Children from about eight years build animals from our construction system and then want them to move. We need a remote-controlled crab for that range: a child puts it together at home, picks a channel, and makes it walk sideways in either direction. It is played with indoors, on dry floors and tables. It carries nothing, and it need not steer.

Our infrared handset exists already (38 kHz, four channels). The crab must also fit the building system, because its pieces will be used again in other models. Legs will be held, and cells will be put in backwards; neither may do harm. Cells must be changeable without taking the crab apart.

We mould plastic toys. Our final assembly line cannot solder, and our sheet-cutting dies cut but cannot score.

| Subject | Target or limit |
|---|---|
| Volume | 50,000 a year |
| Factory cost, without handset and cells | at most 9 euros |
| Mass with cells | at most 220 g |
| Supply | 3 V from household cells |
| Walking time on one set | at least 2 h |
| Walking speed | at least 30 mm/s |
| Any unit that leaves the factory assembled | fits a tray pocket of 95 x 60 x 55 mm |
| Push needed to join pieces by hand | at most 40 N |
| Cell cover | toy safety rules: opens only with a tool, and its fastener stays with the cover |
| System rods and holes | 10 mm square rods, holes 10 mm apart, 7.2 mm in diameter, with 8 mm counterbores 1.1 mm deep |
| System axles | cross section, 6 mm over 2 mm ribs |
| System gears | module 1; must also mesh at right angles |

The designer's answer:

**What walking asks of the drive**

At the 220 g limit the crab weighs 2.16 N. I want crank-driven legs on the 10 mm hole grid, so the crank radius is 10 mm. The leg also swings. With the linkage below, a foot 20 mm under the crank pin moves at most 10 + 0.33 x 20 = 16.6 mm per radian of crank. The worst lifting torque is therefore 2.16 N x 16.6 mm = 36 mN m at the cranks.

For speed, a foot strides about 30 mm in half a turn; at 42 rpm that is 2 x 30 x 0.7 = 42 mm/s without slip, against 30.

The other load case is a held leg. It sets the strength of the drive outside the box.

**Choices that fix the layout**

| Question | Taken | Loses | Why |
|---|---|---|---|
| Motors | one for all legs | one per side | It would steer, which nobody asked for, and adds 17 g, a second reducer and cost |
| Leg guidance | rocker made of a system rod | slotted guide | The slot needs a special piece with no use in other models |
| Motor direction | along the box | across it | The 38 mm shaft and two 1.5 mm walls make 41 mm; with 10.8 mm of axle bearing on each side the unit is 62.6 mm wide, over the 60 mm pocket |
| Reduction | crown and spur gears, about 65 % efficient | worm, about 35 % | The worm leaves some 50 mN m at the cranks against 36 needed, and drains the cells |
| Cells | two AAA | two AA | An AA is 14.5 mm thick; there are 13.5 mm between seam and rear wall |
| Skins | cut sheet | moulded shells | Cutting dies cost far less than moulds for shapes used on one animal |

**A leg from system rods**

Each corner is a four-bar linkage: a gear as 10 mm crank, a seven-hole rod as leg with 40 mm between its joints, a three-hole rod as 20 mm rocker, and a square frame as ground. Axle and rocker pivot are 41.2 mm apart. Since 10 + 41.2 is less than 40 + 20, the crank turns fully; the rocker swings about 60 degrees.

Rockers and gears share a layer. The rocker's outer joint never comes closer than 40 - 10 = 30 mm to the axle, so 30 - 21 - 5 leaves at least 4 mm between gear rim and rod.

The front rockers turn 10 mm beside the struts that carry the face. Two half widths of 5 mm would touch there, so each end of a rocker is drawn in by 0.2 mm. Over its swing that leaves at least 0.2 x cos 33° = 0.17 mm with the pegs centred, and struts and rockers keep the system's section and holes. The joint peg's play, 0.1 mm in the frame and 0.1 mm in the rocker, can use that up, so a loaded rocker may brush its strut. Before release its ends must be drawn in by 0.3 mm, which leaves 0.25.

Two through axles tie front and rear cranks together. Front pins point inward when the rear ones point outward, so diagonal legs step together. With all four in phase, all feet would lift together and the crab would sit on its gears. Diagonal stepping has its own price, given in the check.

**From 6,700 rpm to 42**

An FA-130 motor gives 1 mN m at about 6,700 rpm. The box reduces by 27/8 x 32/12 x 32/12 x 40/12 = 80. Outside, a 20-tooth pinion drives two 40-tooth gears, which makes 160.

- Output: 1 x 80 x 0.65 = 52 mN m at 84 rpm.
- Cranks: 52 x 2, less a tenth in the mesh, is about 90 mN m against 36 needed.
- Stall: 3 V over 3.6 ohm is 0.83 A and 1.75 mN m, so 0.09 N m at the output.

If one leg takes the whole stall torque, its crank pin sees 0.18 N m / 10 mm = 18 N square to the crank. That acts 15.9 mm outside the middle of the axle's bearing: 285 N mm on a section modulus of about 13 mm³ is 22 MPa in bending, against some 60 for acetal. A rear leg also twists the axle, which adds some 13 MPa in shear. Inside the gear, the slits of its barbed ends weaken the axle; that section must still be worked out. The bearings are nylon spacers pressed into the box, and their running land lies right behind the gear to keep this lever short.

In the last reducer stage the tooth force is 0.09 N m / 10 mm = 9 N. On 4 mm of module 0.5, with a form factor of 0.3, that is 15 MPa.

**Cells, current and a held leg**

The cells lie one above the other in the rear half and slide out to the left, between the frames. The door is pushed in and lifted 1.2 mm onto two hooks. An M2 screw locks it; its thread cannot slip back through the door's 1.7 mm lip, so it stays with the door.

Plus contacts lie 0.5 mm behind their surround. A cell's nub reaches them; the flat end of a reversed cell does not.

The stall current of 0.83 A need not trip a fuse that holds 0.5 A and trips at 1 A. So the fuse covers shorts only, and the decoder reads a shunt and cuts the motor after 0.5 s above 0.55 A. A held leg must not hang on firmware alone: a comparator on the main board reads the same shunt and, if the decoder fails to act within 1 s, keeps the bridge off until the crab is switched off. On cells below 0.55 A x 3.6 ohm = 2.0 V a held leg triggers neither; the motor's heat there must be worked out, or the threshold lowered.

The only wires are the motor's two leads, which end in a plug. The two boards join by a three-pin header, so nothing is soldered in the box. The boards, the motor with its leads, and the bridge contact with its spring must reach the line already soldered. The box is smoked clear ABS, which passes infrared to the receiver.

**What each family is made of**

| Pieces | Material | Process | What it asks of the shape |
|---|---|---|---|
| Box halves, cap, door, slider | ABS | injection moulding | 1.5 mm general wall; slides form the cell bay and the cap end |
| Rods, frames, struts | ABS | injection moulding | parting through the middle of the holes, 0.8 degrees of draft both ways |
| Pegs, buttons, eyes, axles | acetal | injection moulding | slit ends that spring |
| Motor pinion, double gears | acetal | injection moulding | teeth and bore in one mould half |
| Crown gear, output gear, spacers | PA6, since they run against acetal | injection moulding | lead-ins at the bores |
| Pinion, crank gears | ABS | injection moulding | hollow backs, parting through the teeth |
| Shell, claws, leg covers | PP, 0.5 mm | die cutting, then hot folding | straight creases, since the dies cannot score |
| Bridge contact | steel DC01, nickel plated | stamping | 0.3 mm strip with an embossed pip |
| Terminals; cell springs | brass; spring steel | cold heading; coiling | round studs that centre the springs |
| Boards | FR4 | etched and populated | slots and pins locate them |

Motor, switch, connectors, gear pins, screws and insert are bought.

**Who assembles what**

The factory sets pins, gears, motor and main board into the front half and plugs in the motor. Then come output gear, rear half, three screws and the spacers. The switch board plugs in at the end, under slider and cap.

The child pushes in the motor axle, pegs on the frames, and adds pinion, crank axles, gears, rockers and legs. Skins, struts, face rod and shell follow, and the cells come last. What the child has joined outside the box is meant to come apart again by hand; the pull on the anchor pegs is still to be measured.

**Check against the brief**

| Target | Verdict |
|---|---|
| 50,000 a year | Not shown; moulds and dies suit it, but cavities and cycle times must be worked out |
| 9 euros | Not costed, to be done before release; one motor, one mould for both double gears, shared rods and cut skins serve it |
| 220 g | 180 g estimated; to be tested by weighing |
| 3 V | Met, two AAA |
| 2 h | To be tested; 0.25 A x 2 h = 0.5 Ah |
| 30 mm/s | To be tested; estimate 40 to 50 |
| Tray pocket | Met: 84 x 51.6 x 47.5 mm over knob and spacers |
| 40 N push | To be tested; estimates are 20 N for gears, 25 for joint pegs, 30 for crank pins; the other pins have none yet. A leg meets two pegs, 50 N together, so the child must be told to press them in turn |
| Cell cover | Tool: met, a screwdriver. Captive screw: to be tested, since a pull while turning could thread it out through the lip |
| Cell change | Met: door and cells come out between the frames, with all else in place |
| Reversed cell | Met: no contact |
| Held leg | To be tested before release, also with the decoder's cut-off disabled |
| Handset | Channels: met, off and four on the switch. Either direction: met, the bridge reverses the motor. To be tested for range through the box |
| Building system | Met for rod holes (7.2 mm, 10 mm apart, counterbores 8 x 1.1 mm), axles and module; missed in section by the face rod, still 5 mm thick in the model. Before release it must become a 10 mm rod like the legs. That moves eyes and shell 5 mm toward the swinging claws; on struts 5 mm shorter, the rod would touch the front legs' buttons instead. So shell and claws must be redrawn together, and their room worked out over a full turn of the cranks; the eyes need longer stems, to catch behind the thicker rod |
| Right-angle mesh | To be tested; the outside teeth round over for it |

Weak spots still open:

- For a little over half of each turn the crab leans, by an estimated 19 degrees at most, onto the rim of a crank gear. The rim rolls the way it walks, but faster than the feet; if the crab skids or turns in the walking test, its legs need broader feet.
- The two double gears mesh acetal on acetal, and the outside gears ABS on ABS. Both will wear sooner than mixed pairs. If a life test fails, the later double gear goes to PA6, output gear and pinion to acetal.
- A start on spent cells leaves the logic converter about 1.2 V, not far above the 0.9 V it needs; to be tried out, with a larger capacitor if it resets.

design.py (build123d, millimetres) builds the pieces and their assembly, and ends with product, the parts list, where each made piece names the folder of its shop programs. Its other words: bodies: what moves as one, the first standing still; joins: how the copies of a body hold; joints: a tree, each at 0 in the pose drawn; holds_by: the pair that keeps a setting, or hand, or load; stops: copies that meet at the end of a range; loops: pins that close a linkage; couples: gears, screws, belts and cables; cables: drawn only; order: each copy with the way it comes from, and how far; show: about six seconds of the product at work; yearly: how many are made in a year; spec: the ratings, loads, sizes and flows of such a product; drives: what moves each axis; balances: it walks, flies, swims or balances. Part 1 of 2:

FILE: design.py
"""Sideways-walking crab of a construction kit: one infrared motor box, four crank legs, folded skins."""
import math

from build123d import *


# ---------------------------------------------------------------- building system
PITCH = 10                       # hole to hole
ROD = 10                         # section of rods and frames
FLAT_ROD = 5                     # thickness of the face rod
HOLE = 7.2
MOUTH, MOUTH_DEPTH, LEAD = 8, 1.1, 0.2   # counterbore that takes a peg's collar or lip
POCKET_W, POCKET_H, POCKET_DEPTH, POCKET_WALL = 3, 2.1, 3.5, 1   # triangular core-outs between the holes
FRAME, FRAME_SOCKET, FRAME_SOCKET_D = 50, 3.5, 9.8
STRUT, STRUT_SOCKET = 30, 9.8
ROCKER_SHORT = 0.2               # each end of a rocker is drawn in by this, so that it clears the strut beside it
AXLE, AXLE_RIB = 6, 2            # cross axle of the building system
CRANK_AXLE, MOTOR_AXLE = 68, 30
BARB, BARB_LEG, BARB_LEG_L, BARB_AT = 0.35, 1.15, 5, 1   # at a gear, two ribs of an axle end in barbed legs of 6 N each: on and off with some 20 N
NECK_D, NECK_L = AXLE - 2 * BARB, 2.6                    # the axle's end behind its barbs, which lies in a lip of the gear's bore
PEG_BORE, PEG_COLLAR, PEG_SLIT, PEG_LIP_W = 4.8, 7.85, 1.5, 4
PEG_WINDOW, PEG_LEG, PEG_TIP = 3.6, 7.5, 1.6     # the slit widens behind the tip, so that a push of some 25 N bends the legs
PEG_LONG, PEG_SHORT, PEG_LEAD = 8, 4.8, 0.4      # the two ends of an anchor peg and their lead-in
CRANK_HOLE, PEG_CORE = 4, 1.6    # crank holes of the blue gear, and the core in their peg
CRUSH, CRUSH_R, CRUSH_L, CRUSH_RIBS = 0.1, 0.4, 1.6, 4      # only these ribs of the crank peg grip its hole: on and off with some 30 N
BUTTON_D, BUTTON_HEAD, BUTTON_NECK_D, BUTTON_NECK = 12, 1.3, 10, 2.3
BUTTON_SLIT, BUTTON_LEG, EYE_SLIT, BUTTON_LIP, BUTTON_LIP_W = 4, 8, 5, 0.32, 3      # legs whose lips snap into the rod's far counterbore and hold 10 to 15 N
SPACER_D, SPACER_SEAT_D, SPACER_SEAT, SPACER_LAND = 9.4, 8.4, 5.5, 3.2      # the spacers are pressed into the box and bear the crank axles right behind the gears
PLAY, GRIP, KEY_PLAY = 0.2, 0.08, 0.06       # running clearance, press, and sliding fit of an axle in its cross bore
SPRING_GRIP = 0.24               # oversize of the anchor pegs, which hold by their spring
PIN_PLAY, SHAFT_GRIP = 0.05, 0.04        # of the steel pins in their blind seats, and of the motor's knurled shaft in its pinion
CHAMFER = 0.4                    # lead-in of bores, seats and spigots
DRAFT, ROD_DRAFT, BOSS_DRAFT = 0.6, 0.8, 1

# ---------------------------------------------------------------- outside gears
MODULE, PINION_TEETH, GEAR_TEETH, BACKLASH = 1, 20, 40, 0.15
GEAR_W, PINION_W, GEAR_WALL = 8, 9, 1.5
TOOTH_FROM, TOOTH_TO = 2, 4.5    # where the teeth have their full height; beyond it they round over for right-angle meshes
GEAR_PARTING, GEAR_WAIST = (TOOTH_FROM + TOOTH_TO) / 2, GEAR_W / 2
GEAR_FACE_R, PINION_FACE_R = 14.5, 5.5
HUB_R, CRANK_BOSS_R, GEAR_RIB, GEAR_RIBS = 4.4, 3.7, 1.1, 8
PINION_DIMPLE = PINION_W - GEAR_W + BARB_AT

# ---------------------------------------------------------------- linkage
CRANK, COUPLER, ROCKER, SHIN = PITCH, 4 * PITCH, 2 * PITCH, 2 * PITCH
CRANK_HOLES = [(CRANK, 0), (0, CRANK), (-CRANK, 0), (0, -CRANK)]
AXLE_Z = SHIN + ROD / 2
CRANK_X = MODULE * (PINION_TEETH + GEAR_TEETH) / 2
PIVOT_X, PIVOT_Z = 2 * PITCH, AXLE_Z + 4 * PITCH
BOX_Y = 15                                   # half the box's width
FRAME_Y = BOX_Y + ROD                        # outer faces, layer by layer
ROCKER_Y = FRAME_Y + PLAY + ROD
LEG_Y = ROCKER_Y + PLAY + ROD
GEAR_Y = CRANK_AXLE / 2 - GEAR_W             # inner face of the gears
FACE_Y = FRAME_Y + STRUT + FLAT_ROD
COLLAR_D, COLLAR_T, COLLAR_AT = 7.7, 0.8, CRANK_AXLE / 2 - BOX_Y - MOUTH_DEPTH / 2      # keeps the motor axle between the box and the frame's counterbore
STRUT_X, EYE_X = PITCH, 2 * PITCH

# ---------------------------------------------------------------- motor box
WALL, BOX_EDGE, BOX_CORNER = 1.5, 1, 4
BOX_LEFT, BOX_END, BOX_BOTTOM, BOX_TOP = -37, 35.5, 12.5, 60
STEP_X, STEP_Z = -15, 48                     # the low end over the reducer
FLOOR_Y = BOX_Y - WALL
CAP_END, CAP_ROUND, CAP_FOOT = 45, 8, 5
WELL_Y, WELL_Z, WELL_D, WELL_END, WELL_FLOOR = 8, 21.5, 10, 46, 41
SCREW_D, SCREW_L, PILOT, SCREW_HOLE, SCREW_WELL = 2.2, 6.5, 1.7, 2.5, 4.8
BOX_SCREWS = [(-32.4, 33.3), (-27.5, 16.7), (27.5, 16.7)]
SPIGOT_D, SPIGOTS = 4.4, (0, 5.5, 5.5)       # the lower bosses nest, and guide the rear half before it meets a gear pin
SCREW_BOSS_R, POST_R, SOCKET_R, BUSH_H = 3.5, 2.3, 5.6, 2.5
CAP_RIBS, CAP_RIB_FROM, CAP_RIB_TO, CAP_RIB_W, CAP_RIB_H = (7.5, 11), 28, 49, 0.6, 0.25
VENT_X, VENT_Z, VENT_D = 31.5, 35, 3.6
TONGUES = [(24, BOX_TOP - WALL, 0), (-19, BOX_BOTTOM + WALL, 180), (13, BOX_BOTTOM + WALL, 180), (-26, STEP_Z - WALL, 0)]
RIM, RIM_H = 1, 1.2                          # spigot that locates the cap

# bay for two IEC R03 cells of 10.5 x 43.3 to 44.5, which slide out to the left between the frames; with its door and contacts
CELL_D, CELL_L, CELL_NUB_D, CELL_NUB, CELL_PITCH = 10.3, 44.3, 3.7, 1.2, 10.6
BAY_Y, BAY_Z, BAY_W, BAY_H, BAY_CORNER, BAY_DRAFT = 8.2, 47.75, 10.8, 21.4, 1.5, 0.25
BAY_END, BAY_UNDER, BAY_WALL = BOX_END - WALL, 1.5, 1.3
LID_Y, LEDGE_Z = 2.5, 30.7                   # the rear half is cut back to these before the door
DOOR_T, DOOR_SCREW, DOOR_LUG, DOOR_LIFT = 2, (11.4, 34.4), 2.3, 1.2
HOOK_W, HOOK_T, HOOK_FROM = 6, 1.2, 2.5      # lifted, the door hangs on a hook at each end; the screw only locks it
FOOT_Y, FOOT_W, FOOT_FROM = 6.8, 2.2, WALL + PLAY
FIN_W, FIN_T, FIN_L = 9, 1.5, 10             # the door's grip, which reaches out past the frame
CAPTIVE_D, CAPTIVE_L, CAPTIVE_THREAD, CAPTIVE_NECK = 2, 8, 3, 1.5      # M2; its neck slides in the door's lip, and its thread stays behind that
LIP_D, LIP_T, INSERT_D = 1.7, 1.2, 3
STAKE_D, STAKE_HEAD_D, STAKE_HEAD = 1.6, 2.8, 0.6
STRIP, BRIDGE_W, BRIDGE_NECK, PIP_D = 0.3, 6, 4.2, 1.6
SEAT_D, SEAT_H = 3.1, 0.9                    # the stud that centres a spring; a plus contact is as high
SHROUD, SHROUD_GAP, SHROUD_T, SHROUD_L = 0.5, 4.5, 1.1, 6      # the plus contacts lie this far back: a cell's nub (0.8 at least) reaches them, its flat end doesn't
TERMINAL_D, TERMINAL_SHANK, TERMINAL_SHANK_L, TERMINAL_HOLE = 4.2, 1.8, 1.8, 2
SPRING_D, SPRING_WIRE, SPRING_COILS, SPRING_FREE = 4, 0.35, 4, 8.3      # within the R03 minus contact of 4.3; 2.6 N on a cell, 1.8 N on the shortest
SPRING_L = BAY_END + SHROUD - STEP_X - STRIP - CELL_L
MARK, MARK_W, MARK_IN = 4, 0.8, 4.5          # plus and minus on the bay's wall

# motor FA-130
MOTOR_D, MOTOR_FLATS, MOTOR_L, MOTOR_NOSE_D, MOTOR_NOSE, MOTOR_TAIL_D, MOTOR_TAIL = 20.1, 15.1, 25, 6.15, 1.7, 10, 2.3
SHAFT_D, SHAFT_L, SHAFT_OVERALL = 2, 9.4, 38
MOTOR_POCKET, MOTOR_CRUSH = 0.3, 0.02        # it lies in a pocket of the front wall, held there by two crush ribs of the rear half
MOTOR_X, MOTOR_Y, MOTOR_Z = 6, MOTOR_FLATS / 2 - FLOOR_Y - MOTOR_POCKET, 40
MOTOR_TAG_Y, MOTOR_TAG_Z = 4, 6.5
SADDLES = (11, 23.5)

# reducer 27/8 x 32/12 x 32/12 x 40/12 = 80:1
FINE, FINE_BACKLASH, SHIFT = 0.5, 0.08, 0.3
MOTOR_TEETH, CROWN_TEETH, SMALL_TEETH, WHEEL_TEETH, OUTPUT_TEETH = 8, 27, 12, 32, 40
MOTOR_PINION_L, WHEEL_W, SMALL_W, OUTPUT_W = 4.5, 2, 5.6, 4
MOTOR_SHIFT, MOTOR_ADDENDUM = 0.4, 0.8
CROWN_DISC, CROWN_PINION, CROWN_BACKLASH = 1.2, 4.8, 0.2
CROWN_RADII, CROWN_TIP, CROWN_ROOT = (6.8, 7.3, 7.8), 1.8, 2.75      # sections of the face teeth; their tips and roots, from the motor's axis
CROWN_FLOAT = (0.03, 0.12)                   # the teeth push it against its front boss; backward it floats less than the root clearance
PIN_D, PIN_L, PIN_SEATS, PIN_CORE, PIN_BOSS_R = 2, 14, (3, 4, 3), 1.5, 2
JOURNAL_D, OUTPUT_RIM_R = 8.2, 7.8
CROWN_Y, SECOND_Y, THIRD_Y, OUTPUT_Y = MOTOR_Y - CROWN_ROOT - CROWN_DISC, -6.6, -1.4, 2      # front faces of the wheels
CROWN_AT = Vector(-8.25, MOTOR_Z)
THIRD_ANGLE = 185

# boards and switch
BOARD = 1
MAIN_LEFT, MAIN_RIGHT, MAIN_FRONT, MAIN_BACK, MAIN_Z = -7.5, 33.8, -13.3, 1.3, 52.3
MAIN_CLIPS = (-7, 27.5)
NOTCH_X, NOTCH_Y, NOTCH_R = 30.5, -3.8, 1    # for the motor's leads
SWITCH_BOARD_X, SWITCH_BOARD_W, SWITCH_BOARD_BOTTOM, SWITCH_BOARD_TOP = 37, 22, 27.5, 57.5
SWITCH_PINS = [(-BAY_Y, BAY_Z), (BAY_Y, 31)]             # pads of the box with a pin that locates the switch board
SWITCH_POSTS = [(-y, z) for y, z in SWITCH_PINS]         # pads on which the cap holds it down
SWITCH_POST_D, SWITCH_PIN_D, SWITCH_PIN_L = 3, 1.8, 5
SWITCH_Z, SWITCH_TRAVEL, SWITCH_STEPS = 38.4, 8, 5
SWITCH_BODY, LEVER, LEVER_L = (3.5, 6, 17), 1.5, 3.5
KNOB_W, KNOB_H, KNOB_T, GROOVE_L, GROOVE_W, GROOVE_DEPTH = 6.2, 3.6, 2, 3.6, 1, 0.4
FLANGE_W, FLANGE_T, OVERTRAVEL = 8.4, 1.1, 0.3           # the slider's flange covers the window from behind
WINDOW_W, WINDOW_L, WINDOW_STEP = KNOB_W + 2 * PLAY, SWITCH_TRAVEL + KNOB_H + 2 * OVERTRAVEL, 0.4
TICK_Y, TICK_L, TICK_W, TICK_DEPTH = -5.6, 2, 0.6, 0.25
WIRE, WIRE_BEND = 0.8, 3                     # the motor's leads, AWG 28
LINK_PITCH, LINK_PIN, LINK_HOLE, LINK_BASE, LINK_MATE, LINK_DEEP = 2, 0.5, 0.8, 1.5, 4, 4.3      # 2 mm header and socket between the boards
LINK_YS, LINK_Z = [-7.5 + k * LINK_PITCH for k in (-1, 0, 1)], MAIN_Z + BOARD + LINK_PITCH / 2
JACK_X, JACK_Y, JACK, PLUG, PLUG_IN, PLUG_PITCH = 22.5, -2.3, (4.3, 4, 2.9), (5, 3, 1.9), 3, 1      # JST SH socket with its mouth at JACK_X, and plug

# ---------------------------------------------------------------- skins
# A blank is a list of corners (x, y, radius). A crease is (panel it hangs on, from, to, angle); its flap lies to the right.
SKIN, CREASE, K_FACTOR = 0.5, 0.5, 0.38
SKIN_HOLE = HOLE + 0.3
KEY_W, KEY_END = 6.2, 15                     # the claw's tab, which goes through the cover into the leg's next hole

SHELL_Y, SHELL_Z, SHELL_PITCH, SHELL_SLOPE = -57, 91.5, 4.5, 7       # front end of the ridge, its fall to the rear, the roof's slope
SHELL_RIDGE = 76
SHELL_HALF = [(0.8, 1, 0.7), (1.5, -13, 0), (3.2, -40, 1), (31, -38, 3), (35.5, -33, 3), (41, -27, 5), (35, -19.5, 4), (41.5, -11.5, 4), (34.5, -7.5, 2),
              (34.5, 0.5, 1.5), (41.5, 2.5, 1.5), (37, 9.5, 1.5), (45.5, 13.5, 1.5), (40, 20, 1.5), (47.5, 23.5, 1.5), (43, 29, 1.5), (46.5, 82, 4),
              (19.5, 77.5, 0.7), (18.5, 88, 0), (14.5, 107.5, 7), (1.5, 106.5, 6), (1.5, 94, 6), (6, 85, 2), (6.5, 75.8, 0.7)]
SHELL_CREASES = {
    "forehead": ("roof", (0.8, 0), (35, -2), -80.5),
    "face": ("forehead", (1.5, -12.68), (35, -5.5), -14.5),
    "chin": ("face", (3, -34.9), (35.5, -32.6), -45),
    "haunch": ("roof", (43.5, 37), (2.5, 76), -30),
    "wing": ("haunch", (43.5, 40), (21, 78), 38),
    "strap": ("haunch", (19.5, 78.5), (6.5, 76.5), None),
    "tab": ("strap", (19, 86), (5.5, 84.5), None),
}
TAB_FOLDS = {1: (-5.5, -59.5), -1: (-12.5, -52.5)}                   # the right tab lies over the left one

CLAW_KEY = [(KEY_W / 2, -KEY_END, 1.5), (KEY_W / 2, -9, 0.4), (10, -9, 6.4)]
CLAW_BLANK = [(-10, 9.5, 9), *[(-x, y, r) for x, y, r in reversed(CLAW_KEY)], *CLAW_KEY, (10, 2, 3), (21, 18, 25), (32, 23.5, 2), (35.5, 28, 1.5), (39, 21.5, 3), (48.5, 12, 3), (67.5, 10.5, 5),
              (75, 29, 40), (72.7, 69.5, 1), (59.5, 56, 20), (44.5, 43, 1.5), (45.2, 81.5, 1), (33, 71, 30), (11, 55, 30), (4.5, 43, 4), (12.5, 31.5, 2), (16.5, 29.5, 1.2), (8, 20, 20), (2, 9.5, 2)]
CLAW_CREASES = {
    "arm": ("root", (10, 1), (1.5, 8.5)),
    "thumb": ("arm", (34, 25), (14.5, 28)),
    "finger": ("thumb", (36, 26.5), (45, 45.5)),
    "thumb flap": ("thumb", (44.8, 80), (15.5, 30)),
    "finger flap": ("finger", (49, 12.5), (72.3, 67.5)),
    "key": ("root", (-KEY_W / 2, -PITCH), (KEY_W / 2, -PITCH)),
}
CLAW_FOLDS = {1: (69, 46, -75, 62, 93, -90), -1: (34, 64, -62, 60, 92, -90)}

COVER_CREASE, COVER_FOLD = ((7, -47), (5.4, 7)), -35
COVER_HOLES = [(0, 0), (0, -PITCH)]
COVER_HALF = [(6, 8, 2), (14, 2.5, 2), (14, -30, 10), (16, -42, 2), (8.5, -47.5, 2)]

BOX_FINISH, WHITE, RED, BLUE = "#3a3836 smoked plastic", "#f4f1ea plastic", "#b8201c plastic", "#1257c4 plastic"
TEAL_SKIN, BLUE_SKIN = "#00b47c clear plastic", "#0a7ce6 clear plastic"
LOW = (Align.CENTER, Align.CENTER, Align.MIN)


# ================================================================ shared features
def outline(corners):
    """A face through corners (x, y, radius)."""
    ring = list(corners)
    if sum(a[0] * b[1] - a[1] * b[0] for a, b in zip(ring, ring[1:] + ring[:1])) < 0:
        ring.reverse()
    points, ends, edges = [Vector(x, y) for x, y, _ in ring], [], []
    for k, (at, (*_, radius)) in enumerate(zip(points, ring)):
        back, on = (points[k - 1] - at).normalized(), (points[(k + 1) % len(ring)] - at).normalized()
        setback = radius / math.tan(math.radians(back.get_angle(on)) / 2)
        ends.append((at + back * setback, at + on * setback))
        if k:
            edges.append(Edge.make_line(ends[k - 1][1], ends[k][0]))
        if radius:
            edges.append(Edge.make_tangent_arc(ends[k][0], -back, ends[k][1]))
    return Face(Wire([*edges, Edge.make_line(ends[-1][1], ends[0][0])]))


def discs(radius, *places):
    with BuildSketch() as sketch:
        with Locations(*(places or [(0, 0)])):
            Circle(radius)
    return sketch.sketch


def panel(x0, x1, y0, y1, radius=0):
    return outline([(x0, y0, radius), (x1, y0, radius), (x1, y1, radius), (x0, y1, radius)])


def raise_from(sketch, start, end, plane=Plane.XY, taper=DRAFT, mode=Mode.ADD):
    """Extrudes a sketch between two levels over a plane; it narrows toward the end by the draft."""
    way = plane.z_dir * math.copysign(1, end - start)
    faces = [plane.offset(start) * face for face in sketch.faces()]
    extrude([face if face.normal_at().dot(way) > 0 else -face for face in faces], amount=abs(end - start), dir=way, taper=taper, mode=mode)


def cut_from(sketch, start, end, plane=Plane.XY, taper=DRAFT):
    raise_from(sketch, start, end, plane, taper, Mode.SUBTRACT)


def turned(points, mode=Mode.ADD):
    """Revolves a profile of (r, z) about z."""
    with BuildSketch(Plane.XZ) as profile:
        Polygon(*points, align=None)
    return revolve(profile.sketch, Axis.Z, mode=mode)


def lean(height, draft=DRAFT):
    return height * math.tan(math.radians(draft))


def bore(diameter, places, start, end, plane=Plane.XY, taper=DRAFT):
    """Drafted holes that have their diameter at the end."""
    cut_from(discs(diameter / 2 + lean(abs(end - start), taper), *places), start, end, plane, taper)


def lead_in(diameter, places, level, way, plane=Plane.XY, size=CHAMFER):
    """Countersinks the mouths of holes that go in from a level."""
    cut_from(discs(diameter / 2 + size, *places), level, level + way * (size + 0.1), plane, 45)


def spigot(diameter, places, start, end, plane, tip=2 * CHAMFER):
    """Drafted pegs with a cone at the end."""
    shoulder = end - math.copysign(tip, end - start)
    raise_from(discs(diameter / 2, *places), start, shoulder, plane)
    raise_from(discs(diameter / 2 - lean(abs(shoulder - start)), *places), shoulder, end, plane, 30)


def cross_bore(start, end, diameter=AXLE):
    """A drafted socket in which a cross axle slides."""
    for turn in (0, 90):
        cut_from(Rot(0, 0, turn) * cross_bar(KEY_PLAY + 2 * lean(abs(end - start)), diameter), start, end)


def cross_recess(more, start, end, taper=DRAFT):
    for turn in (0, 90):
        cut_from(Rot(0, 0, turn) * cross_bar(more), start, end, taper=taper)


def gear_bore():
    """A cross bore from z = 0, with a lead-in, and a lip that lies between the axle's shoulder and its barbs."""
    cross_bore(0, GEAR_W - NECK_L)
    cross_bore(GEAR_W - BARB_AT, GEAR_W - NECK_L, NECK_D)
    cross_recess(KEY_PLAY + 2 * CHAMFER, 0, CHAMFER + 0.1, 45)


def cross_bar(more=0.0, diameter=AXLE):
    """One of the two bars of the cross axle's section, or of its bore."""
    with BuildSketch() as sketch:
        Rectangle(2 * AXLE, AXLE_RIB + more)
        Circle((diameter + more) / 2, mode=Mode.INTERSECT)
    return sketch.sketch


def hole_radius(depth, grip=0.0):
    """Radius of a peg hole at a depth under its face, or of the peg that grips there."""
    return (HOLE + grip) / 2 - lean(depth - MOUTH_DEPTH, ROD_DRAFT)


def peg_socket(places, face, way, depth, plane):
    """Blind peg holes that go in from a face."""
    cut_from(discs(hole_radius(0), *places), face, face + way * depth, plane, ROD_DRAFT)
    cut_from(discs(MOUTH / 2, *places), face, face + way * MOUTH_DEPTH, plane, ROD_DRAFT)


def peg_hole(thick):
    """A peg hole along z with a counterbore in each face, as a tool to subtract."""
    face, floor = thick / 2, thick / 2 - MOUTH_DEPTH
    half = [(HOLE / 2, floor), (MOUTH / 2 - lean(MOUTH_DEPTH, ROD_DRAFT), floor), (MOUTH / 2, face - LEAD), (MOUTH / 2 + LEAD, face), (0, face)]
    return turned([(hole_radius(face), 0), *half, *[(r, -z) for r, z in reversed(half)]], Mode.PRIVATE)


def perforate(holes, gaps, thick):
    """Peg holes at holes, and at each gap (a Location between two holes) a pair of triangular core-outs in both faces."""
    hole = peg_hole(thick)
    with Locations(*holes):
        add(hole, mode=Mode.SUBTRACT)
    base = ROD / 2 - POCKET_WALL
    corner = outline([(-POCKET_W / 2, base, 0), (0, base - POCKET_H, 0), (POCKET_W / 2, base, 0)]).face()
    pocket = extrude(Pos(0, 0, thick / 2) * -corner, amount=min(POCKET_DEPTH, thick / 2 - WALL / 2), taper=ROD_DRAFT, mode=Mode.PRIVATE)
    with Locations(*[gap * Rot(0, over, turn) for gap in gaps for over in (0, 180) for turn in (0, 180)]):
        add(pocket, mode=Mode.SUBTRACT)


def flank(module, teeth, shift, backlash, radius):
    """Half the angle that an involute tooth of 20 degrees spans at a radius."""
    pressure, pitch = math.radians(20), module * teeth / 2
    roll = math.acos(min(1, pitch * math.cos(pressure) / radius))
    thick = module * (math.pi / 2 + 2 * shift * math.tan(pressure)) - backlash
    return math.degrees(thick / 2 / pitch + math.tan(pressure) - pressure - math.tan(roll) + roll)


def tooth(module, teeth, shift, backlash, inner, tip):
    """One tooth along +x, carried inward to the radius inner."""
    start = max(module * teeth / 2 * math.cos(math.radians(20)), module * (teeth / 2 - 1.25 + shift))
    radii = (start, (start + tip) / 2, tip)
    angles = [flank(module, teeth, shift, backlash, r) for r in radii]
    with BuildSketch() as sketch:
        with BuildLine():
            low, high = ([Vector(r, 0).rotate(Axis.Z, side * a) for r, a in zip((inner, *radii), (angles[0], *angles))] for side in (-1, 1))
            Polyline(high[1], high[0], low[0], low[1])
            ThreePointArc(*low[1:])
            Line(low[3], high[3])
            ThreePointArc(*high[:0:-1])
        make_face()
    return sketch.sketch


def toothed(teeth, shift, addendum=1.0):
    """Outline of a reducer wheel."""
    root = FINE * (teeth / 2 - 1.2 + shift)
    one = tooth(FINE, teeth, shift, FINE_BACKLASH, root - FINE / 2, FINE * (teeth / 2 + addendum + shift))
    with BuildSketch() as sketch:
        Circle(root)
        with PolarLocations(0, teeth):
            add(one)
    return sketch.sketch


# ================================================================ rods, frames and pegs
def rounded_rod(count, thick, short=0.0):
    """A rod along +x from its first hole."""
    with BuildPart() as rod:
        with BuildSketch():
            with Locations(((count - 1) * PITCH / 2, 0)):
                SlotCenterToCenter((count - 1) * PITCH - 2 * short, ROD)
        extrude(amount=thick / 2, both=True, taper=ROD_DRAFT)
        perforate([(k * PITCH, 0) for k in range(count)], [Pos((k + 0.5) * PITCH, 0) for k in range(count - 1)], thick)
    return rod.part


def make_leg():
    return rounded_rod(7, ROD)


def make_rocker():
    return rounded_rod(3, ROD, ROCKER_SHORT)


def make_face_rod():
    return rounded_rod(7, FLAT_ROD)


def make_frame():
    reach = (FRAME - ROD) / 2
    sides = [Rot(0, 0, 90 * k) * Pos(-reach, reach) for k in range(4)]
    with BuildPart() as frame:
        for way in (1, -1):
            raise_from(panel(-FRAME / 2, FRAME / 2, -FRAME / 2, FRAME / 2, 0.5), 0, way * ROD / 2, taper=ROD_DRAFT)
        window = reach - ROD / 2 + lean(ROD / 2, ROD_DRAFT)
        for way in (1, -1):
            cut_from(panel(-window, window, -window, window), way * ROD / 2, 0, taper=ROD_DRAFT)
        for way in (1, -1):      # end sockets
            end = Plane((0, 0, 0), x_dir=(1, 0, 0), z_dir=(0, way, 0))
            raise_from(discs(FRAME_SOCKET_D / 2, (-reach, 0), (reach, 0)), FRAME / 2 - 0.5, FRAME / 2 + FRAME_SOCKET, end, 0)
            cut_from(discs(HOLE / 2, (-reach, 0), (reach, 0)), FRAME / 2 + FRAME_SOCKET, FRAME / 2, end, 0)
        perforate([side * Pos(k * PITCH, 0) for side in sides for k in range(4)], [side * Pos((k + 0.5) * PITCH, 0) for side in sides for k in range(4)], ROD)
    return frame.part


def make_strut():
    with BuildPart() as strut:
        for way in (1, -1):
            raise_from(panel(-STRUT / 2 - 1, STRUT / 2 + 1, -ROD / 2, ROD / 2), 0, way * ROD / 2, taper=ROD_DRAFT)
        Box(STRUT, 2 * ROD, 2 * ROD, mode=Mode.INTERSECT)
        add(peg_hole(ROD), mode=Mode.SUBTRACT)
        for way in (1, -1):      # end sockets
            peg_socket([(0, 0)], way * STRUT / 2, -way, STRUT_SOCKET, Plane.YZ)
    return strut.part


def split_tube(profile, shank, lip_w):
    """A turned tube whose lips are left on two opposite sides only."""
    with BuildPart() as tube:
        turned(profile)
        with BuildSketch():
            Circle(HOLE)
            Circle(shank, mode=Mode.SUBTRACT)
            Rectangle(2 * HOLE, lip_w, mode=Mode.SUBTRACT)
        extrude(amount=ROD, mode=Mode.SUBTRACT)
    return tube.part


def split_end():
    """The running end of a peg, from a rod's face at z = 0: two legs whose lips snap into the far counterbore, and let go over 45 degrees."""
    shank, lip = hole_radius(ROD / 2, -PLAY), PEG_COLLAR / 2
    crest = ROD - MOUTH_DEPTH + PLAY / 2 + lip - HOLE / 2
    with BuildPart() as end:
        add(split_tube([(PEG_BORE / 2 - lean(ROD), 0), (shank, 0), (shank, crest - lip + shank), (lip, crest), (lip, crest + 0.1), (shank - 0.05, ROD), (PEG_BORE / 2, ROD)], shank, PEG_LIP_W))
        cut_from(panel(-PEG_SLIT / 2, PEG_SLIT / 2, ROD - PEG_TIP - 1, ROD + 1), -HOLE, HOLE, Plane.XZ, 0)
        cut_from(panel(-PEG_WINDOW / 2, PEG_WINDOW / 2, ROD - PEG_LEG, ROD - PEG_TIP, 0.6), -HOLE, HOLE, Plane.XZ, 0)
    return end.part


def make_joint_peg():
    with BuildPart() as peg:
        Cylinder(PEG_COLLAR / 2, 2 * MOUTH_DEPTH)
        with Locations(*[Rot(0, over, 0) * Pos(0, 0, PLAY / 2) for over in (0, 180)]):
            add(split_end())
        for way in (1, -1):
            cut_from(discs(PEG_BORE / 2 - lean(ROD - MOUTH_DEPTH) + 0.01), way * MOUTH_DEPTH, way * WALL / 2)
    return peg.part


def make_crank_peg():
    shoulder, pin = LEG_Y - ROD - GEAR_Y - GEAR_W, (CRANK_HOLE - PLAY / 2) / 2
    with BuildPart() as rib:
        turned([(0, -CRUSH_L / 2 - CHAMFER), (CRUSH_R / 2, -CRUSH_L / 2 - CHAMFER), (CRUSH_R, -CRUSH_L / 2), (CRUSH_R, CRUSH_L / 2), (CRUSH_R / 2, CRUSH_L / 2 + CHAMFER), (0, CRUSH_L / 2 + CHAMFER)])
    with BuildPart() as peg:
        turned([(0, -shoulder - GEAR_W), (pin - CHAMFER, -shoulder - GEAR_W), (pin, -shoulder - GEAR_W + CHAMFER), (pin, -shoulder), (PEG_COLLAR / 2, -shoulder),
                (PEG_COLLAR / 2, MOUTH_DEPTH - PLAY / 2), (PEG_BORE / 2 + 0.2, MOUTH_DEPTH - PLAY / 2), (PEG_BORE / 2 + 0.2, 0), (0, 0)])
        with Locations((0, 0, GEAR_WAIST - GEAR_W - shoulder)), PolarLocations((CRANK_HOLE + CRUSH) / 2 - CRUSH_R, CRUSH_RIBS):
            add(rib.part)
        add(split_end())
        bore(PEG_CORE, [(0, 0)], 0, WALL - shoulder - GEAR_W)
    return peg.part


def make_anchor_peg():
    """A spring pin: slit from end to end, and larger than its holes."""
    collar, inner = MOUTH_DEPTH - PLAY / 2, PEG_BORE / 2
    ends = []
    for length in (PEG_LONG, PEG_SHORT):
        tip = hole_radius(length - 2 * PEG_LEAD, SPRING_GRIP)
        ends.append([(PEG_COLLAR / 2, collar), (hole_radius(collar, SPRING_GRIP), collar), (tip, length - 2 * PEG_LEAD), (tip - PEG_LEAD * 0.75, length), (inner + lean(length, ROD_DRAFT), length)])
    with BuildPart() as peg:
        turned([*ends[0], (inner, 0), *[(r, -z) for r, z in reversed(ends[1])]])
        for end in (PEG_LONG, -PEG_SHORT):
            half = PEG_SLIT / 2 + lean(abs(end), ROD_DRAFT)
            cut_from(panel(-HOLE, 0, -half, half), end, 0, taper=ROD_DRAFT)
    return peg.part


def skin_pin(rod, slit, leg, catch):
    """A head on a split stem, which ends flush with a rod under one skin. The lips' slopes begin at catch, and draw the head down."""
    top, length, shank, lip, inner = BUTTON_NECK + BUTTON_HEAD, rod + SKIN, hole_radius(ROD / 2, -PLAY / 2), HOLE / 2 + BUTTON_LIP, PEG_BORE / 2
    stem = split_tube([(inner - lean(length), 0), (shank, 0), (shank, catch + shank - HOLE / 2), (lip, catch + BUTTON_LIP), (lip, catch + BUTTON_LIP + 0.05), (shank, length), (inner, length)], shank, BUTTON_LIP_W)
    with BuildPart() as pin:
        turned([(0, top), (BUTTON_D / 2, top), (BUTTON_D / 2, BUTTON_NECK + 0.03), (BUTTON_NECK_D / 2, BUTTON_NECK), (BUTTON_NECK_D / 2, 0.04), (shank, 0),
                (inner - lean(length), 0), (inner - lean(length + BUTTON_NECK), BUTTON_NECK), (0, BUTTON_NECK)])
        fillet(pin.edges().group_by(Axis.Z)[-1], 0.4)
        with Locations(Rot(180, 0, 0)):
            add(stem)
        cut_from(panel(-slit / 2, slit / 2, -length - 1, leg - length), -HOLE, HOLE, Plane.XZ, 0)
    return pin.part


def make_button():
    """Holds one skin or two to a leg or frame."""
    return skin_pin(ROD, BUTTON_SLIT, BUTTON_LEG, ROD - MOUTH_DEPTH + 2 * SKIN - PLAY / 4)


def make_eye():
    return skin_pin(FLAT_ROD, EYE_SLIT, FLAT_ROD + SKIN, FLAT_ROD - MOUTH_DEPTH + SKIN + PLAY / 2)


def make_spacer():
    """z = 0 is the box's face. The bore is narrowest at the outer end, where the axle runs."""
    length, inner, seat = GEAR_Y - BOX_Y - PLAY, (AXLE + PLAY) / 2, (SPACER_SEAT_D + GRIP) / 2
    wide = inner + lean(length + SPACER_SEAT - BUSH_H)
    with BuildPart() as spacer:
        turned([(wide + CHAMFER / 2, -SPACER_SEAT), (seat - CHAMFER / 2, -SPACER_SEAT), (seat, CHAMFER - SPACER_SEAT), (seat, 0), (SPACER_D / 2, 0), (SPACER_D / 2 - lean(length), length),
                (inner + CHAMFER, length), (inner, length - CHAMFER), (inner, length - BUSH_H), (wide, CHAMFER - SPACER_SEAT)])
    return spacer.part


def cross_axle(length, *ends):
    """A cross axle along z; each of ends is the Location of an end that carries a gear."""
    rib, neck, catch, shoulder = AXLE / 2, NECK_D / 2, BARB_AT - PLAY / 4, NECK_L + PLAY / 4
    with BuildPart() as relief:
        turned([(neck - 0.15, 0), (AXLE, 0), (AXLE, shoulder + AXLE - neck), (neck, shoulder), (neck, 0.3)])
    with BuildPart() as barbs:
        turned([(0, 0), (neck - 0.15, 0), (rib, catch - BARB), (neck, catch), (0, catch)])
        Box(2 * AXLE, AXLE_RIB, AXLE, mode=Mode.INTERSECT)
    with BuildPart() as slits:
        for way in (1, -1):
            raise_from(panel(way * AXLE_RIB / 2, way * (rib - BARB_LEG), -1, BARB_LEG_L), -AXLE, AXLE, Plane.XZ, 0)
    with BuildPart() as axle:
        for turn in (0, 90):
            extrude(Rot(0, 0, turn) * cross_bar(), amount=length)
        turned([(0, 0), (rib - 0.5, 0), (AXLE, rib + 0.5), (AXLE, length - rib - 0.5), (rib - 0.5, length), (0, length)], Mode.INTERSECT)
        with Locations(*ends):
            add(relief.part, mode=Mode.SUBTRACT)
            add(barbs.part)
            add(slits.part, mode=Mode.SUBTRACT)
    return axle.part


def make_crank_axle():
    return cross_axle(CRANK_AXLE, Location(), Pos(0, 0, CRANK_AXLE) * Rot(180, 0, 0))


def make_motor_axle():
    with BuildPart() as axle:
        add(cross_axle(MOTOR_AXLE, Location()))
        raise_from(discs(COLLAR_D / 2), COLLAR_AT - COLLAR_T / 2, COLLAR_AT + COLLAR_T / 2, taper=0)
    return axle.part


# ================================================================ outside gears
def crowned_tooth(teeth, width, face):
    """A tooth that rounds over onto its gear's face."""
    root, tip = MODULE * (teeth / 2 - 1.25), MODULE * (teeth / 2 + 1)
    section = tooth(MODULE, teeth, 0, BACKLASH, face - 1, tip)
    with BuildPart() as one:
        raise_from(section, GEAR_PARTING, width)
        raise_from(section, GEAR_PARTING, 0)
        with BuildSketch(Plane.XZ):
            with BuildLine():
                Polyline((face + 0.8, width), (face - 0.6, width), (face - 0.6, width - 0.6), (root - 0.6, TOOTH_TO - 0.6), (root - 0.6, 0), (root + 0.3, 0), (tip + 0.1, TOOTH_FROM), (tip + 0.1, TOOTH_TO))
                Bezier((tip + 0.1, TOOTH_TO), (tip - 1.8, width - 0.9), (face + 0.8, width))
            make_face()
        revolve(axis=Axis.Z, mode=Mode.INTERSECT)
    return one.part


def gear_dish(teeth, width, face):
    """Rim, face and hub of a gear, open at z = 0."""
    root = MODULE * (teeth / 2 - 1.25)
    rim, web = root - GEAR_WALL, max(face - 0.6, HUB_R + 1)
    turned([(0, width), (face, width), (root - lean(TOOTH_TO - GEAR_PARTING), TOOTH_TO), (root, GEAR_PARTING), (root - lean(GEAR_PARTING), 0), (rim, 0),
            (rim - lean(TOOTH_TO), TOOTH_TO - 0.7), (web, width - GEAR_WALL - (web - face + 0.6) * 3), (HUB_R, width - GEAR_WALL - (web - face + 0.6) * 3), (HUB_R - lean(width), 0), (0, 0)])


def make_crank_gear():
    one = crowned_tooth(GEAR_TEETH, GEAR_W, GEAR_FACE_R)
    rim = MODULE * (GEAR_TEETH / 2 - 1.25) - GEAR_WALL / 2
    with BuildPart() as rib:
        raise_from(panel(HUB_R - 0.8, rim, -GEAR_RIB / 2, GEAR_RIB / 2), GEAR_W - 1, 0)
        turned([(0, 0), (rim, 0), (rim, TOOTH_TO - 0.4), (GEAR_FACE_R - 0.3, GEAR_W - GEAR_WALL / 2), (0, GEAR_W - GEAR_WALL / 2)], Mode.INTERSECT)
    with BuildPart() as gear:
        gear_dish(GEAR_TEETH, GEAR_W, GEAR_FACE_R)
        with PolarLocations(0, GEAR_RIBS, 180 / GEAR_RIBS):
            add(rib.part)
        raise_from(discs(CRANK_BOSS_R, *CRANK_HOLES), GEAR_W - 1, 0)
        for face in (0, GEAR_W):
            bore(CRANK_HOLE, CRANK_HOLES, face, GEAR_WAIST)
        lead_in(CRANK_HOLE, CRANK_HOLES, GEAR_W, -1)
        gear_bore()
        cross_recess(PLAY, GEAR_W, GEAR_W - BARB_AT)
        with PolarLocations(0, GEAR_TEETH):
            add(one)
    return gear.part


def make_pinion():
    one = crowned_tooth(PINION_TEETH, PINION_W, PINION_FACE_R)
    with BuildPart() as pinion:
        gear_dish(PINION_TEETH, PINION_W, PINION_FACE_R)
        cut_from(discs(HUB_R - 0.6), PINION_W, PINION_W - PINION_DIMPLE)
        gear_bore()
        with PolarLocations(0, PINION_TEETH):
            add(one)
    return pinion.part


# ================================================================ reducer
def make_motor_pinion():
    with BuildPart() as pinion:
        extrude(toothed(MOTOR_TEETH, MOTOR_SHIFT, MOTOR_ADDENDUM), amount=MOTOR_PINION_L)
        cut_from(discs((SHAFT_D - SHAFT_GRIP) / 2), 0, MOTOR_PINION_L, taper=0)
        lead_in(SHAFT_D - SHAFT_GRIP, [(0, 0)], 0, 1, size=0.3)
    return pinion.part


def crown_section(radius):
    """A face tooth at a radius: the rack that rolls on the motor pinion there, with that circle's pressure angle and gap."""
    rolling = radius * MOTOR_TEETH / CROWN_TEETH
    slope = math.tan(math.acos(FINE * MOTOR_TEETH / 2 * math.cos(math.radians(20)) / rolling))
    half = rolling * math.radians(180 / MOTOR_TEETH - flank(FINE, MOTOR_TEETH, MOTOR_SHIFT, FINE_BACKLASH, rolling)) - CROWN_BACKLASH / 2 * radius / CROWN_RADII[-1]
    side = [(half + (level - rolling) * slope, CROWN_DISC + CROWN_ROOT - level, 0) for level in (CROWN_ROOT, CROWN_TIP)]
    return Plane.YZ.offset(radius) * outline(side + flipped(side))


def pin_bore(length):
    cut_from(discs((PIN_D + PLAY / 2) / 2), 0, length, taper=0)
    for level, way in ((0, 1), (length, -1)):
        lead_in(PIN_D + PLAY / 2, [(0, 0)], level, way, size=0.3)


def make_crown_gear():
    one = loft([crown_section(radius) for radius in CROWN_RADII], mode=Mode.PRIVATE)
    with BuildPart() as crown:
        Cylinder(CROWN_RADII[-1] + 0.15, CROWN_DISC, align=LOW)
        with PolarLocations(0, CROWN_TEETH):
            add(one)
        raise_from(toothed(SMALL_TEETH, SHIFT, 0.9), CROWN_DISC, CROWN_DISC + CROWN_PINION, taper=0)
        pin_bore(CROWN_DISC + CROWN_PINION)
    return crown.part


def make_double_gear():
    with BuildPart() as gear:
        extrude(toothed(WHEEL_TEETH, -SHIFT), amount=WHEEL_W)
        raise_from(toothed(SMALL_TEETH, SHIFT, 0.9), WHEEL_W, WHEEL_W + SMALL_W, taper=0)
        pin_bore(WHEEL_W + SMALL_W)
    return gear.part


def make_output_gear():
    """z = 0 is the middle of the box."""
    end, tip = FLOOR_Y - PLAY, JOURNAL_D / 2 - lean(BUSH_H)
    with BuildPart() as gear:
        turned([(0, -end), (tip - 0.3, -end), (tip, 0.3 - end), (tip + lean(end + OUTPUT_Y), OUTPUT_Y), (tip + lean(end - OUTPUT_Y), OUTPUT_Y), (tip, end - 0.3), (tip - 0.3, end), (0, end)])
        raise_from(toothed(OUTPUT_TEETH, -SHIFT), OUTPUT_Y, OUTPUT_Y + OUTPUT_W, taper=0)
        cut_from(discs(OUTPUT_RIM_R) - discs(JOURNAL_D / 2 + 0.6), OUTPUT_Y + OUTPUT_W, OUTPUT_Y + WALL, taper=0)
        socket = CRANK_AXLE / 2 - MOTOR_AXLE
        for way in (1, -1):      # a socket for the kit's axles at each end, cored out behind
            cross_bore(way * end, way * socket)
            lead_in(AXLE - 2 * CHAMFER, [(0, 0)], way * end, -way, size=1.5 * CHAMFER)
            cut_from(discs(1.2), way * socket, way * WALL / 2)
    return gear.part


# ================================================================ motor box
FRONT = Plane.XZ      # sketches in (x, z); levels count toward -y
END = Plane.YZ        # sketches in (y, z); levels count toward +x


def meeting(a, ra, b, rb, side):
    """Where a circle about a cuts one about b, left (1) or right (-1) of the line from a to b."""
    span = b - a
    angle = math.degrees(math.acos((ra ** 2 + span.length ** 2 - rb ** 2) / (2 * ra * span.length)))
    return a + span.normalized().rotate(Axis.Z, side * angle) * ra


def bearing(a, b):
    return math.degrees(math.atan2(b.Y - a.Y, b.X - a.X))


OUTPUT_AT = Vector(0, AXLE_Z)
STAGE = FINE * (SMALL_TEETH + WHEEL_TEETH) / 2
THIRD_AT = OUTPUT_AT + Vector(FINE * (SMALL_TEETH + OUTPUT_TEETH) / 2, 0).rotate(Axis.Z, THIRD_ANGLE)
SECOND_AT = meeting(THIRD_AT, STAGE, CROWN_AT, STAGE, 1)
# each pin with the y of the two bosses that its gear runs between, and of its own front end
PINS = [(at, y - before, y + width + behind, y - before - seat) for (at, y, width, before, behind), seat in zip(
    [(CROWN_AT, CROWN_Y, CROWN_DISC + CROWN_PINION, *CROWN_FLOAT), (SECOND_AT, SECOND_Y, WHEEL_W + SMALL_W, PLAY, PLAY), (THIRD_AT, THIRD_Y, WHEEL_W + SMALL_W, PLAY, PLAY)], PIN_SEATS)]
CRANKS = [(side * CRANK_X, AXLE_Z) for side in (-1, 1)]
SOCKETS = [(side * PIVOT_X, AXLE_Z) for side in (-1, 1)]
CELL_ZS = [BAY_Z + way * CELL_PITCH / 2 for way in (-1, 1)]
TERMINALS = [(BAY_Y, z) for z in CELL_ZS]
DOOR_TOP, DOOR_FOOT, DOOR_BACK = BAY_Z + BAY_H / 2, DOOR_SCREW[1] - DOOR_LUG, BOX_Y - 0.4
CAPTIVE_X = STEP_X + CAPTIVE_THREAD - CAPTIVE_L      # under the door screw's head


def box_outline(inset=0.0, end=BOX_END + 1):
    left, low, top, step_x, step_z, corner = BOX_LEFT + inset, BOX_BOTTOM + inset, BOX_TOP - inset, STEP_X + inset, STEP_Z - inset, BOX_CORNER - inset
    return outline([(left, low, corner), (end, low, 0), (end, top, 0), (step_x, top, 2 - inset), (step_x, step_z, 0), (left, step_z, corner)])


def box_half(way):
    """What the halves share; way is 1 for the front half and -1 for the rear one."""
    face, floor = way * BOX_Y, way * FLOOR_Y
    with BuildPart() as half:
        raise_from(box_outline(), 0, face, FRONT)
        fillet([e for e in half.faces().sort_by(Axis.Y)[0 if way > 0 else -1].edges() if e.center().X < BOX_END], BOX_EDGE)
        split(bisect_by=END.offset(BOX_END), keep=Keep.BOTTOM)
        cut_from(box_outline(WALL, BOX_END - WALL), 0, floor, FRONT)
        # bearings of the three axles and sockets for the frame's pegs
        raise_from(discs(SOCKET_R, *SOCKETS), floor, way * (BOX_Y - PEG_SHORT - PLAY - 1.2), FRONT, BOSS_DRAFT)
        raise_from(discs(SOCKET_R, *CRANKS), floor, face - way * SPACER_SEAT, FRONT, BOSS_DRAFT)
        raise_from(discs(JOURNAL_D / 2 + 1.3, OUTPUT_AT), floor, floor - way * BUSH_H, FRONT)
        for a, b in ((BOX_LEFT + 1, -CRANK_X), (CRANK_X, BOX_END - 1)):
            raise_from(panel(a, b, AXLE_Z - 2.6, AXLE_Z + 2.6), floor, face - way * SPACER_SEAT, FRONT, BOSS_DRAFT)
        peg_socket(SOCKETS, face, -way, PEG_SHORT + PLAY, FRONT)
        cut_from(discs(SPACER_SEAT_D / 2, *CRANKS), face, face - way * SPACER_LAND, FRONT, 0)
        bore(SPACER_SEAT_D, CRANKS, face - way * SPACER_SEAT, face - way * SPACER_LAND, FRONT, BOSS_DRAFT)
        lead_in(SPACER_SEAT_D, CRANKS, face, -way, FRONT, 0.3)
        cut_from(discs((JOURNAL_D + PLAY) / 2, OUTPUT_AT), floor - way * BUSH_H, floor, FRONT, 0)
        lead_in(JOURNAL_D + PLAY, [OUTPUT_AT], floor - way * BUSH_H, way, FRONT)
        cut_from(discs(AXLE / 2 + 0.4, OUTPUT_AT), face, floor, FRONT, 0)
        raise_from(discs(SCREW_BOSS_R, *BOX_SCREWS), floor, 0, FRONT)
        # rim and screw post for the cap, pads and a pin for the switch board
        rim = WALL + PLAY
        reach, low, top = BOX_Y - rim, BOX_BOTTOM + rim + 0.1, BOX_TOP - rim - 0.1
        ring = [(0, low), (reach, low), (reach, top), (0, top), (0, top - RIM), (reach - RIM, top - RIM), (reach - RIM, low + RIM), (0, low + RIM)]
        raise_from(outline([(-way * y, z, 0) for y, z in ring]), BOX_END, BOX_END + RIM_H, END, 0)
        raise_from(discs(POST_R, (-way * WELL_Y, WELL_Z)), BOX_END, WELL_FLOOR - 1.3, END)
        cut_from(discs(PILOT / 2, (-way * WELL_Y, WELL_Z)), WELL_FLOOR, BOX_END - WALL - 0.5, END, 0)
        raise_from(discs(SWITCH_POST_D / 2, *[p for p in SWITCH_POSTS + SWITCH_PINS if p[0] * way < 0]), BOX_END, SWITCH_BOARD_X, END, 0)
        spigot(SWITCH_PIN_D, [p for p in SWITCH_PINS if p[0] * way < 0], SWITCH_BOARD_X, SWITCH_BOARD_X + SWITCH_PIN_L, END)
    return half.part


def board_clips(start, end):
    """Lugs with a flared slot for the main board's edge."""
    left, top = MAIN_LEFT - PLAY / 2, MAIN_Z + BOARD + PLAY
    for x in MAIN_CLIPS:
        raise_from(panel(x - 2, x + 2, MAIN_Z - 1.2, top + 1.1), start, end, FRONT, 0)
        cut_from(panel(max(x - 2.2, left) - CHAMFER, x + 2.2 + CHAMFER, MAIN_Z - CHAMFER, top + CHAMFER), end, end + math.copysign(CHAMFER + 0.1, start - end), FRONT, 45)
    cut_from(panel(left, MAIN_RIGHT, MAIN_Z, top), end, start, FRONT, 0)


def open_slot(y, z, half, radius, start, end):
    """A slot along x for what is laid in from the seam."""
    cut_from(outline([(y, z - half, radius), (0, z - half - PLAY, 0), (0, z + half + PLAY, 0), (y, z + half, radius)]), start, end, END, 0)

def make_box_front():
    with BuildPart() as front:
        add(box_half(1))
        cut_from(discs(VENT_D / 2, (VENT_X, VENT_Z)), BOX_Y, FLOOR_Y, FRONT, 0)
        # screw bosses and seats of the gear pins
        for at, long in zip(BOX_SCREWS, SPIGOTS):
            if long:
                spigot(SPIGOT_D, [at], 0, -long, FRONT)
            bore(PILOT - 0.05, [at], -long, SCREW_L - long, FRONT)
            cut_from(discs(SCREW_WELL / 2 - 0.2, at), BOX_Y, SCREW_L + WALL - long, FRONT)
        for at, boss, _, end in PINS:
            raise_from(discs(PIN_BOSS_R, at), FLOOR_Y, -boss, FRONT)
            cut_from(discs((PIN_D + PIN_PLAY) / 2, at), -boss, -end, FRONT, 0)
            lead_in(PIN_D + PIN_PLAY, [at], -boss, 1, FRONT)
            if -end < FLOOR_Y - 1:
                cut_from(discs(PIN_CORE / 2, at), -end, FLOOR_Y, FRONT)
        # motor cradle: bulkhead, two saddles, a pocket, and stops on either side of the shaft's tail
        nose, shaft = MOTOR_NOSE_D / 2 + 0.03, SHAFT_D / 2 + 2 * PLAY
        raise_from(panel(MOTOR_X - WALL, MOTOR_X, MOTOR_Z - 8, MAIN_Z), FLOOR_Y, 2, FRONT)
        open_slot(MOTOR_Y - nose, MOTOR_Z, nose, 3, MOTOR_X + 1, MOTOR_X - WALL - 1)
        for x in SADDLES:
            raise_from(panel(x - 0.6, x + 0.6, AXLE_Z + AXLE / 2 + 0.6, MAIN_Z), FLOOR_Y, 1 - MOTOR_Y, FRONT)
        add(Plane((MOTOR_X, MOTOR_Y, MOTOR_Z), x_dir=(0, 1, 0), z_dir=(1, 0, 0)) * extrude(motor_section(PLAY / 2), amount=MOTOR_L + PLAY, mode=Mode.PRIVATE), mode=Mode.SUBTRACT)
        for z in (MOTOR_Z - 3, MOTOR_Z + 3):
            raise_from(panel(MOTOR_X + MOTOR_L + MOTOR_TAIL + PLAY / 4, BOX_END - 0.5, z - 0.6, z + 0.6), FLOOR_Y, 3, FRONT)
        open_slot(MOTOR_Y - shaft, MOTOR_Z, shaft, 1.2, BOX_END, BOX_END - WALL - 0.5)
        board_clips(FLOOR_Y, FLOOR_Y - 2)
        open_slot(LINK_YS[0] - LINK_PITCH / 2 - CHAMFER, LINK_Z, LINK_PITCH / 2 + CHAMFER, 0.5, BOX_END, BOX_END - WALL - 0.5)
        for x, z, turn in TONGUES:      # tongues that line up the walls
            raise_from(Pos(x, z) * Rot(0, 0, turn) * panel(-2.5, 2.5, -1.3, 0.5), FLOOR_Y, 0, FRONT)
            tongue = Pos(x, z) * Rot(0, 0, turn) * panel(-2, 2, -1.1, -0.1)
            raise_from(tongue, 0, -0.7, FRONT, 0)
            raise_from(tongue, -0.7, -1.2, FRONT, 30)
    return front.part


def bay_room():
    """The cells' room, which widens toward its mouth."""
    more = lean(BAY_END - STEP_X + 1, BAY_DRAFT)
    with BuildPart() as room:
        raise_from(Pos(BAY_Y, BAY_Z) * panel(-BAY_W / 2 - more, BAY_W / 2 + more, -BAY_H / 2 - more, BAY_H / 2 + more, BAY_CORNER), STEP_X - 1, BAY_END, END, BAY_DRAFT)
    return room.part


def hook_window():
    return panel(STEP_X + HOOK_FROM - PLAY / 2, STEP_X + HOOK_FROM + HOOK_T + 2 * PLAY, BAY_Y - HOOK_W / 2 - PLAY, BAY_Y + HOOK_W / 2 + PLAY)


def foot_window():
    return panel(FOOT_Y - FOOT_W / 2 - PLAY, FOOT_Y + FOOT_W / 2 + PLAY, DOOR_FOOT - DOOR_LIFT - PLAY / 4, DOOR_FOOT + HOOK_T + PLAY / 2)


def make_box_rear():
    # cell bay, the recess before its door, screw wells and pin bosses
    y, z = DOOR_SCREW
    left, low, floor = BOX_LEFT + 0.5, LEDGE_Z - WALL, BAY_Z - BAY_H / 2 - BAY_WALL
    filler = outline([(left, low, 0), (STEP_X + FOOT_FROM, low, 0), (STEP_X + FOOT_FROM, floor, 0), (BOX_END - 0.5, floor, 0), (BOX_END - 0.5, BOX_TOP - 0.5, 0),
                      (STEP_X + 0.5, BOX_TOP - 0.5, WALL), (STEP_X + 0.5, STEP_Z - 0.5, 0), (left, STEP_Z - 0.5, BOX_CORNER - 0.5)])
    bay, insert_end = bay_room(), STEP_X + CAPTIVE_THREAD + 1
    with BuildPart() as rear:
        add(box_half(-1))
        raise_from(filler, -FLOOR_Y, -BAY_UNDER, FRONT)
        raise_from(panel(STEP_X + 1, insert_end + 1.2, z - INSERT_D, z + INSERT_D), -FLOOR_Y, INSERT_D - y, FRONT)
        cut_from(panel(BOX_LEFT - 1, STEP_X + 0.25, LEDGE_Z, BOX_TOP + 1), -BOX_Y, -LID_Y, FRONT)
        raise_from(discs(DOOR_LUG - 0.1, DOOR_SCREW), STEP_X + 1, STEP_X, END, 0)
        cut_from(discs(INSERT_D / 2, DOOR_SCREW), STEP_X, insert_end, END, 0)
        lead_in(INSERT_D, [DOOR_SCREW], STEP_X, 1, END, 0.3)
        add(bay, mode=Mode.SUBTRACT)
        cut_from(hook_window(), BOX_TOP, DOOR_TOP, taper=0)
        cut_from(foot_window(), STEP_X, STEP_X + FOOT_FROM, END, 0)
        cut_from(discs(SHROUD_GAP / 2, *TERMINALS), BOX_END, BAY_END, END, 0)
        lead_in(SHROUD_GAP, TERMINALS, BOX_END, -1, END)
        for level, plus in zip(CELL_ZS, (0, 1)):      # which way each cell lies
            for end, x in enumerate((STEP_X + MARK_IN, BAY_END - MARK_IN)):
                for turn in (0, 90) if end == plus else (0,):
                    cut_from(Pos(x, level) * Rot(0, 0, turn) * panel(-MARK / 2, MARK / 2, -MARK_W / 2, MARK_W / 2), -BOX_Y, TICK_DEPTH - BOX_Y, FRONT, 0)
        for x in SADDLES:
            raise_from(panel(x - 0.4, x + 0.4, MOTOR_Z - 3, MOTOR_Z + 5), -BAY_UNDER, MOTOR_CRUSH - MOTOR_Y - MOTOR_FLATS / 2, FRONT, 45)
        for at, long in zip(BOX_SCREWS, SPIGOTS):
            if long:
                cut_from(discs((SPIGOT_D + PLAY / 2) / 2, at), 0, -long, FRONT)
                lead_in(SPIGOT_D + PLAY / 2, [at], 0, -1, FRONT)
            cut_from(discs(SCREW_WELL / 2, at), -BOX_Y, -long - WALL, FRONT)
            cut_from(discs(SCREW_HOLE / 2, at), -long, -long - WALL, FRONT, 0)
        for (at, _, boss, start), root in zip(PINS, (BAY_UNDER, BAY_UNDER, FLOOR_Y)):
            end = start + PIN_L + PLAY
            if at == SECOND_AT:      # this boss stands through the thin wall before the door
                raise_from(discs(PIN_BOSS_R, at), -root, -end - 1, FRONT)
            raise_from(discs(PIN_BOSS_R, at), -root, -boss, FRONT)
            bore(PIN_D + PIN_PLAY, [at], -boss, -end, FRONT)
            lead_in(PIN_D + PIN_PLAY, [at], -boss, -1, FRONT)
            if at == THIRD_AT:
                cut_from(discs(PIN_CORE / 2, at), -end, -FLOOR_Y, FRONT)
        board_clips(-BAY_UNDER, 2 - BAY_UNDER)
    return rear.part


def door_hook(y, width, level, reach):
    """An arm under a level, with a barb that rises behind a wall as the door is lifted."""
    side = [(0, 0), (reach, 0), (reach, DOOR_LIFT - CHAMFER), (reach + CHAMFER, DOOR_LIFT), (reach + HOOK_T, DOOR_LIFT), (reach + HOOK_T, -HOOK_T), (0, -HOOK_T)]
    raise_from(outline([(STEP_X + u, level + v, 0) for u, v in side]), width / 2 - y, -width / 2 - y, FRONT, 0)


def make_door(staked=True):
    # it goes in flat and is lifted onto its hooks; a stud is staked over the bridge contact
    front, foot, sill, outside = BAY_Y - BAY_W / 2, FOOT_Y - FOOT_W / 2 - 1, BAY_Z - BAY_H / 2 + 0.3, STEP_X - DOOR_T
    with BuildPart() as door:
        raise_from(outline([(front, DOOR_TOP, 0.5), (DOOR_BACK, DOOR_TOP, 0.5), (DOOR_BACK, DOOR_FOOT, 2), (foot, DOOR_FOOT, 0.5), (foot, sill, 0.5), (front, sill, 0.5)]), STEP_X, outside, END)
        raise_from(panel(BAY_Y - FIN_W / 2, BAY_Y + FIN_W / 2, BAY_Z - FIN_T / 2, BAY_Z + FIN_T / 2, 0.6), outside, outside - FIN_L, END)
        raise_from(discs(DOOR_LUG - 0.1, DOOR_SCREW), outside, CAPTIVE_X, END)
        bore(CAPTIVE_D + PLAY, [DOOR_SCREW], STEP_X, CAPTIVE_X + LIP_T, END)
        cut_from(discs(LIP_D / 2, DOOR_SCREW), STEP_X, CAPTIVE_X, END, 0)
        lead_in(LIP_D, [DOOR_SCREW], CAPTIVE_X, 1, END, 0.3)
        door_hook(BAY_Y, HOOK_W, DOOR_TOP, HOOK_FROM)
        door_hook(FOOT_Y, FOOT_W, DOOR_FOOT + HOOK_T, FOOT_FROM)
        cut_from(panel(FOOT_Y - FOOT_W / 2, FOOT_Y + FOOT_W / 2, DOOR_FOOT + HOOK_T, DOOR_FOOT + HOOK_T + DOOR_LIFT), STEP_X, outside, END, 0)
        for way in (1, -1):
            y = BAY_Y + way * (SHROUD_GAP + SHROUD_T) / 2
            raise_from(panel(y - SHROUD_T / 2, y + SHROUD_T / 2, CELL_ZS[0] - SHROUD_L / 2, CELL_ZS[0] + SHROUD_L / 2, 0.4), STEP_X, STEP_X + STRIP + SEAT_H + SHROUD, END)
        spigot(SEAT_D, TERMINALS[1:], STEP_X, STEP_X + STRIP + SEAT_H, END, CHAMFER)
        if staked:
            raise_from(discs(STAKE_D / 2, (BAY_Y, BAY_Z)), STEP_X, STEP_X + STRIP, END, 0)
            raise_from(discs(STAKE_HEAD_D / 2, (BAY_Y, BAY_Z)), STEP_X + STRIP, STEP_X + STRIP + STAKE_HEAD, END, 0)
        else:
            raise_from(discs(STAKE_D / 2, (BAY_Y, BAY_Z)), STEP_X, STEP_X + STRIP + STAKE_HEAD * (STAKE_HEAD_D / STAKE_D) ** 2, END, 0)
    return door.part
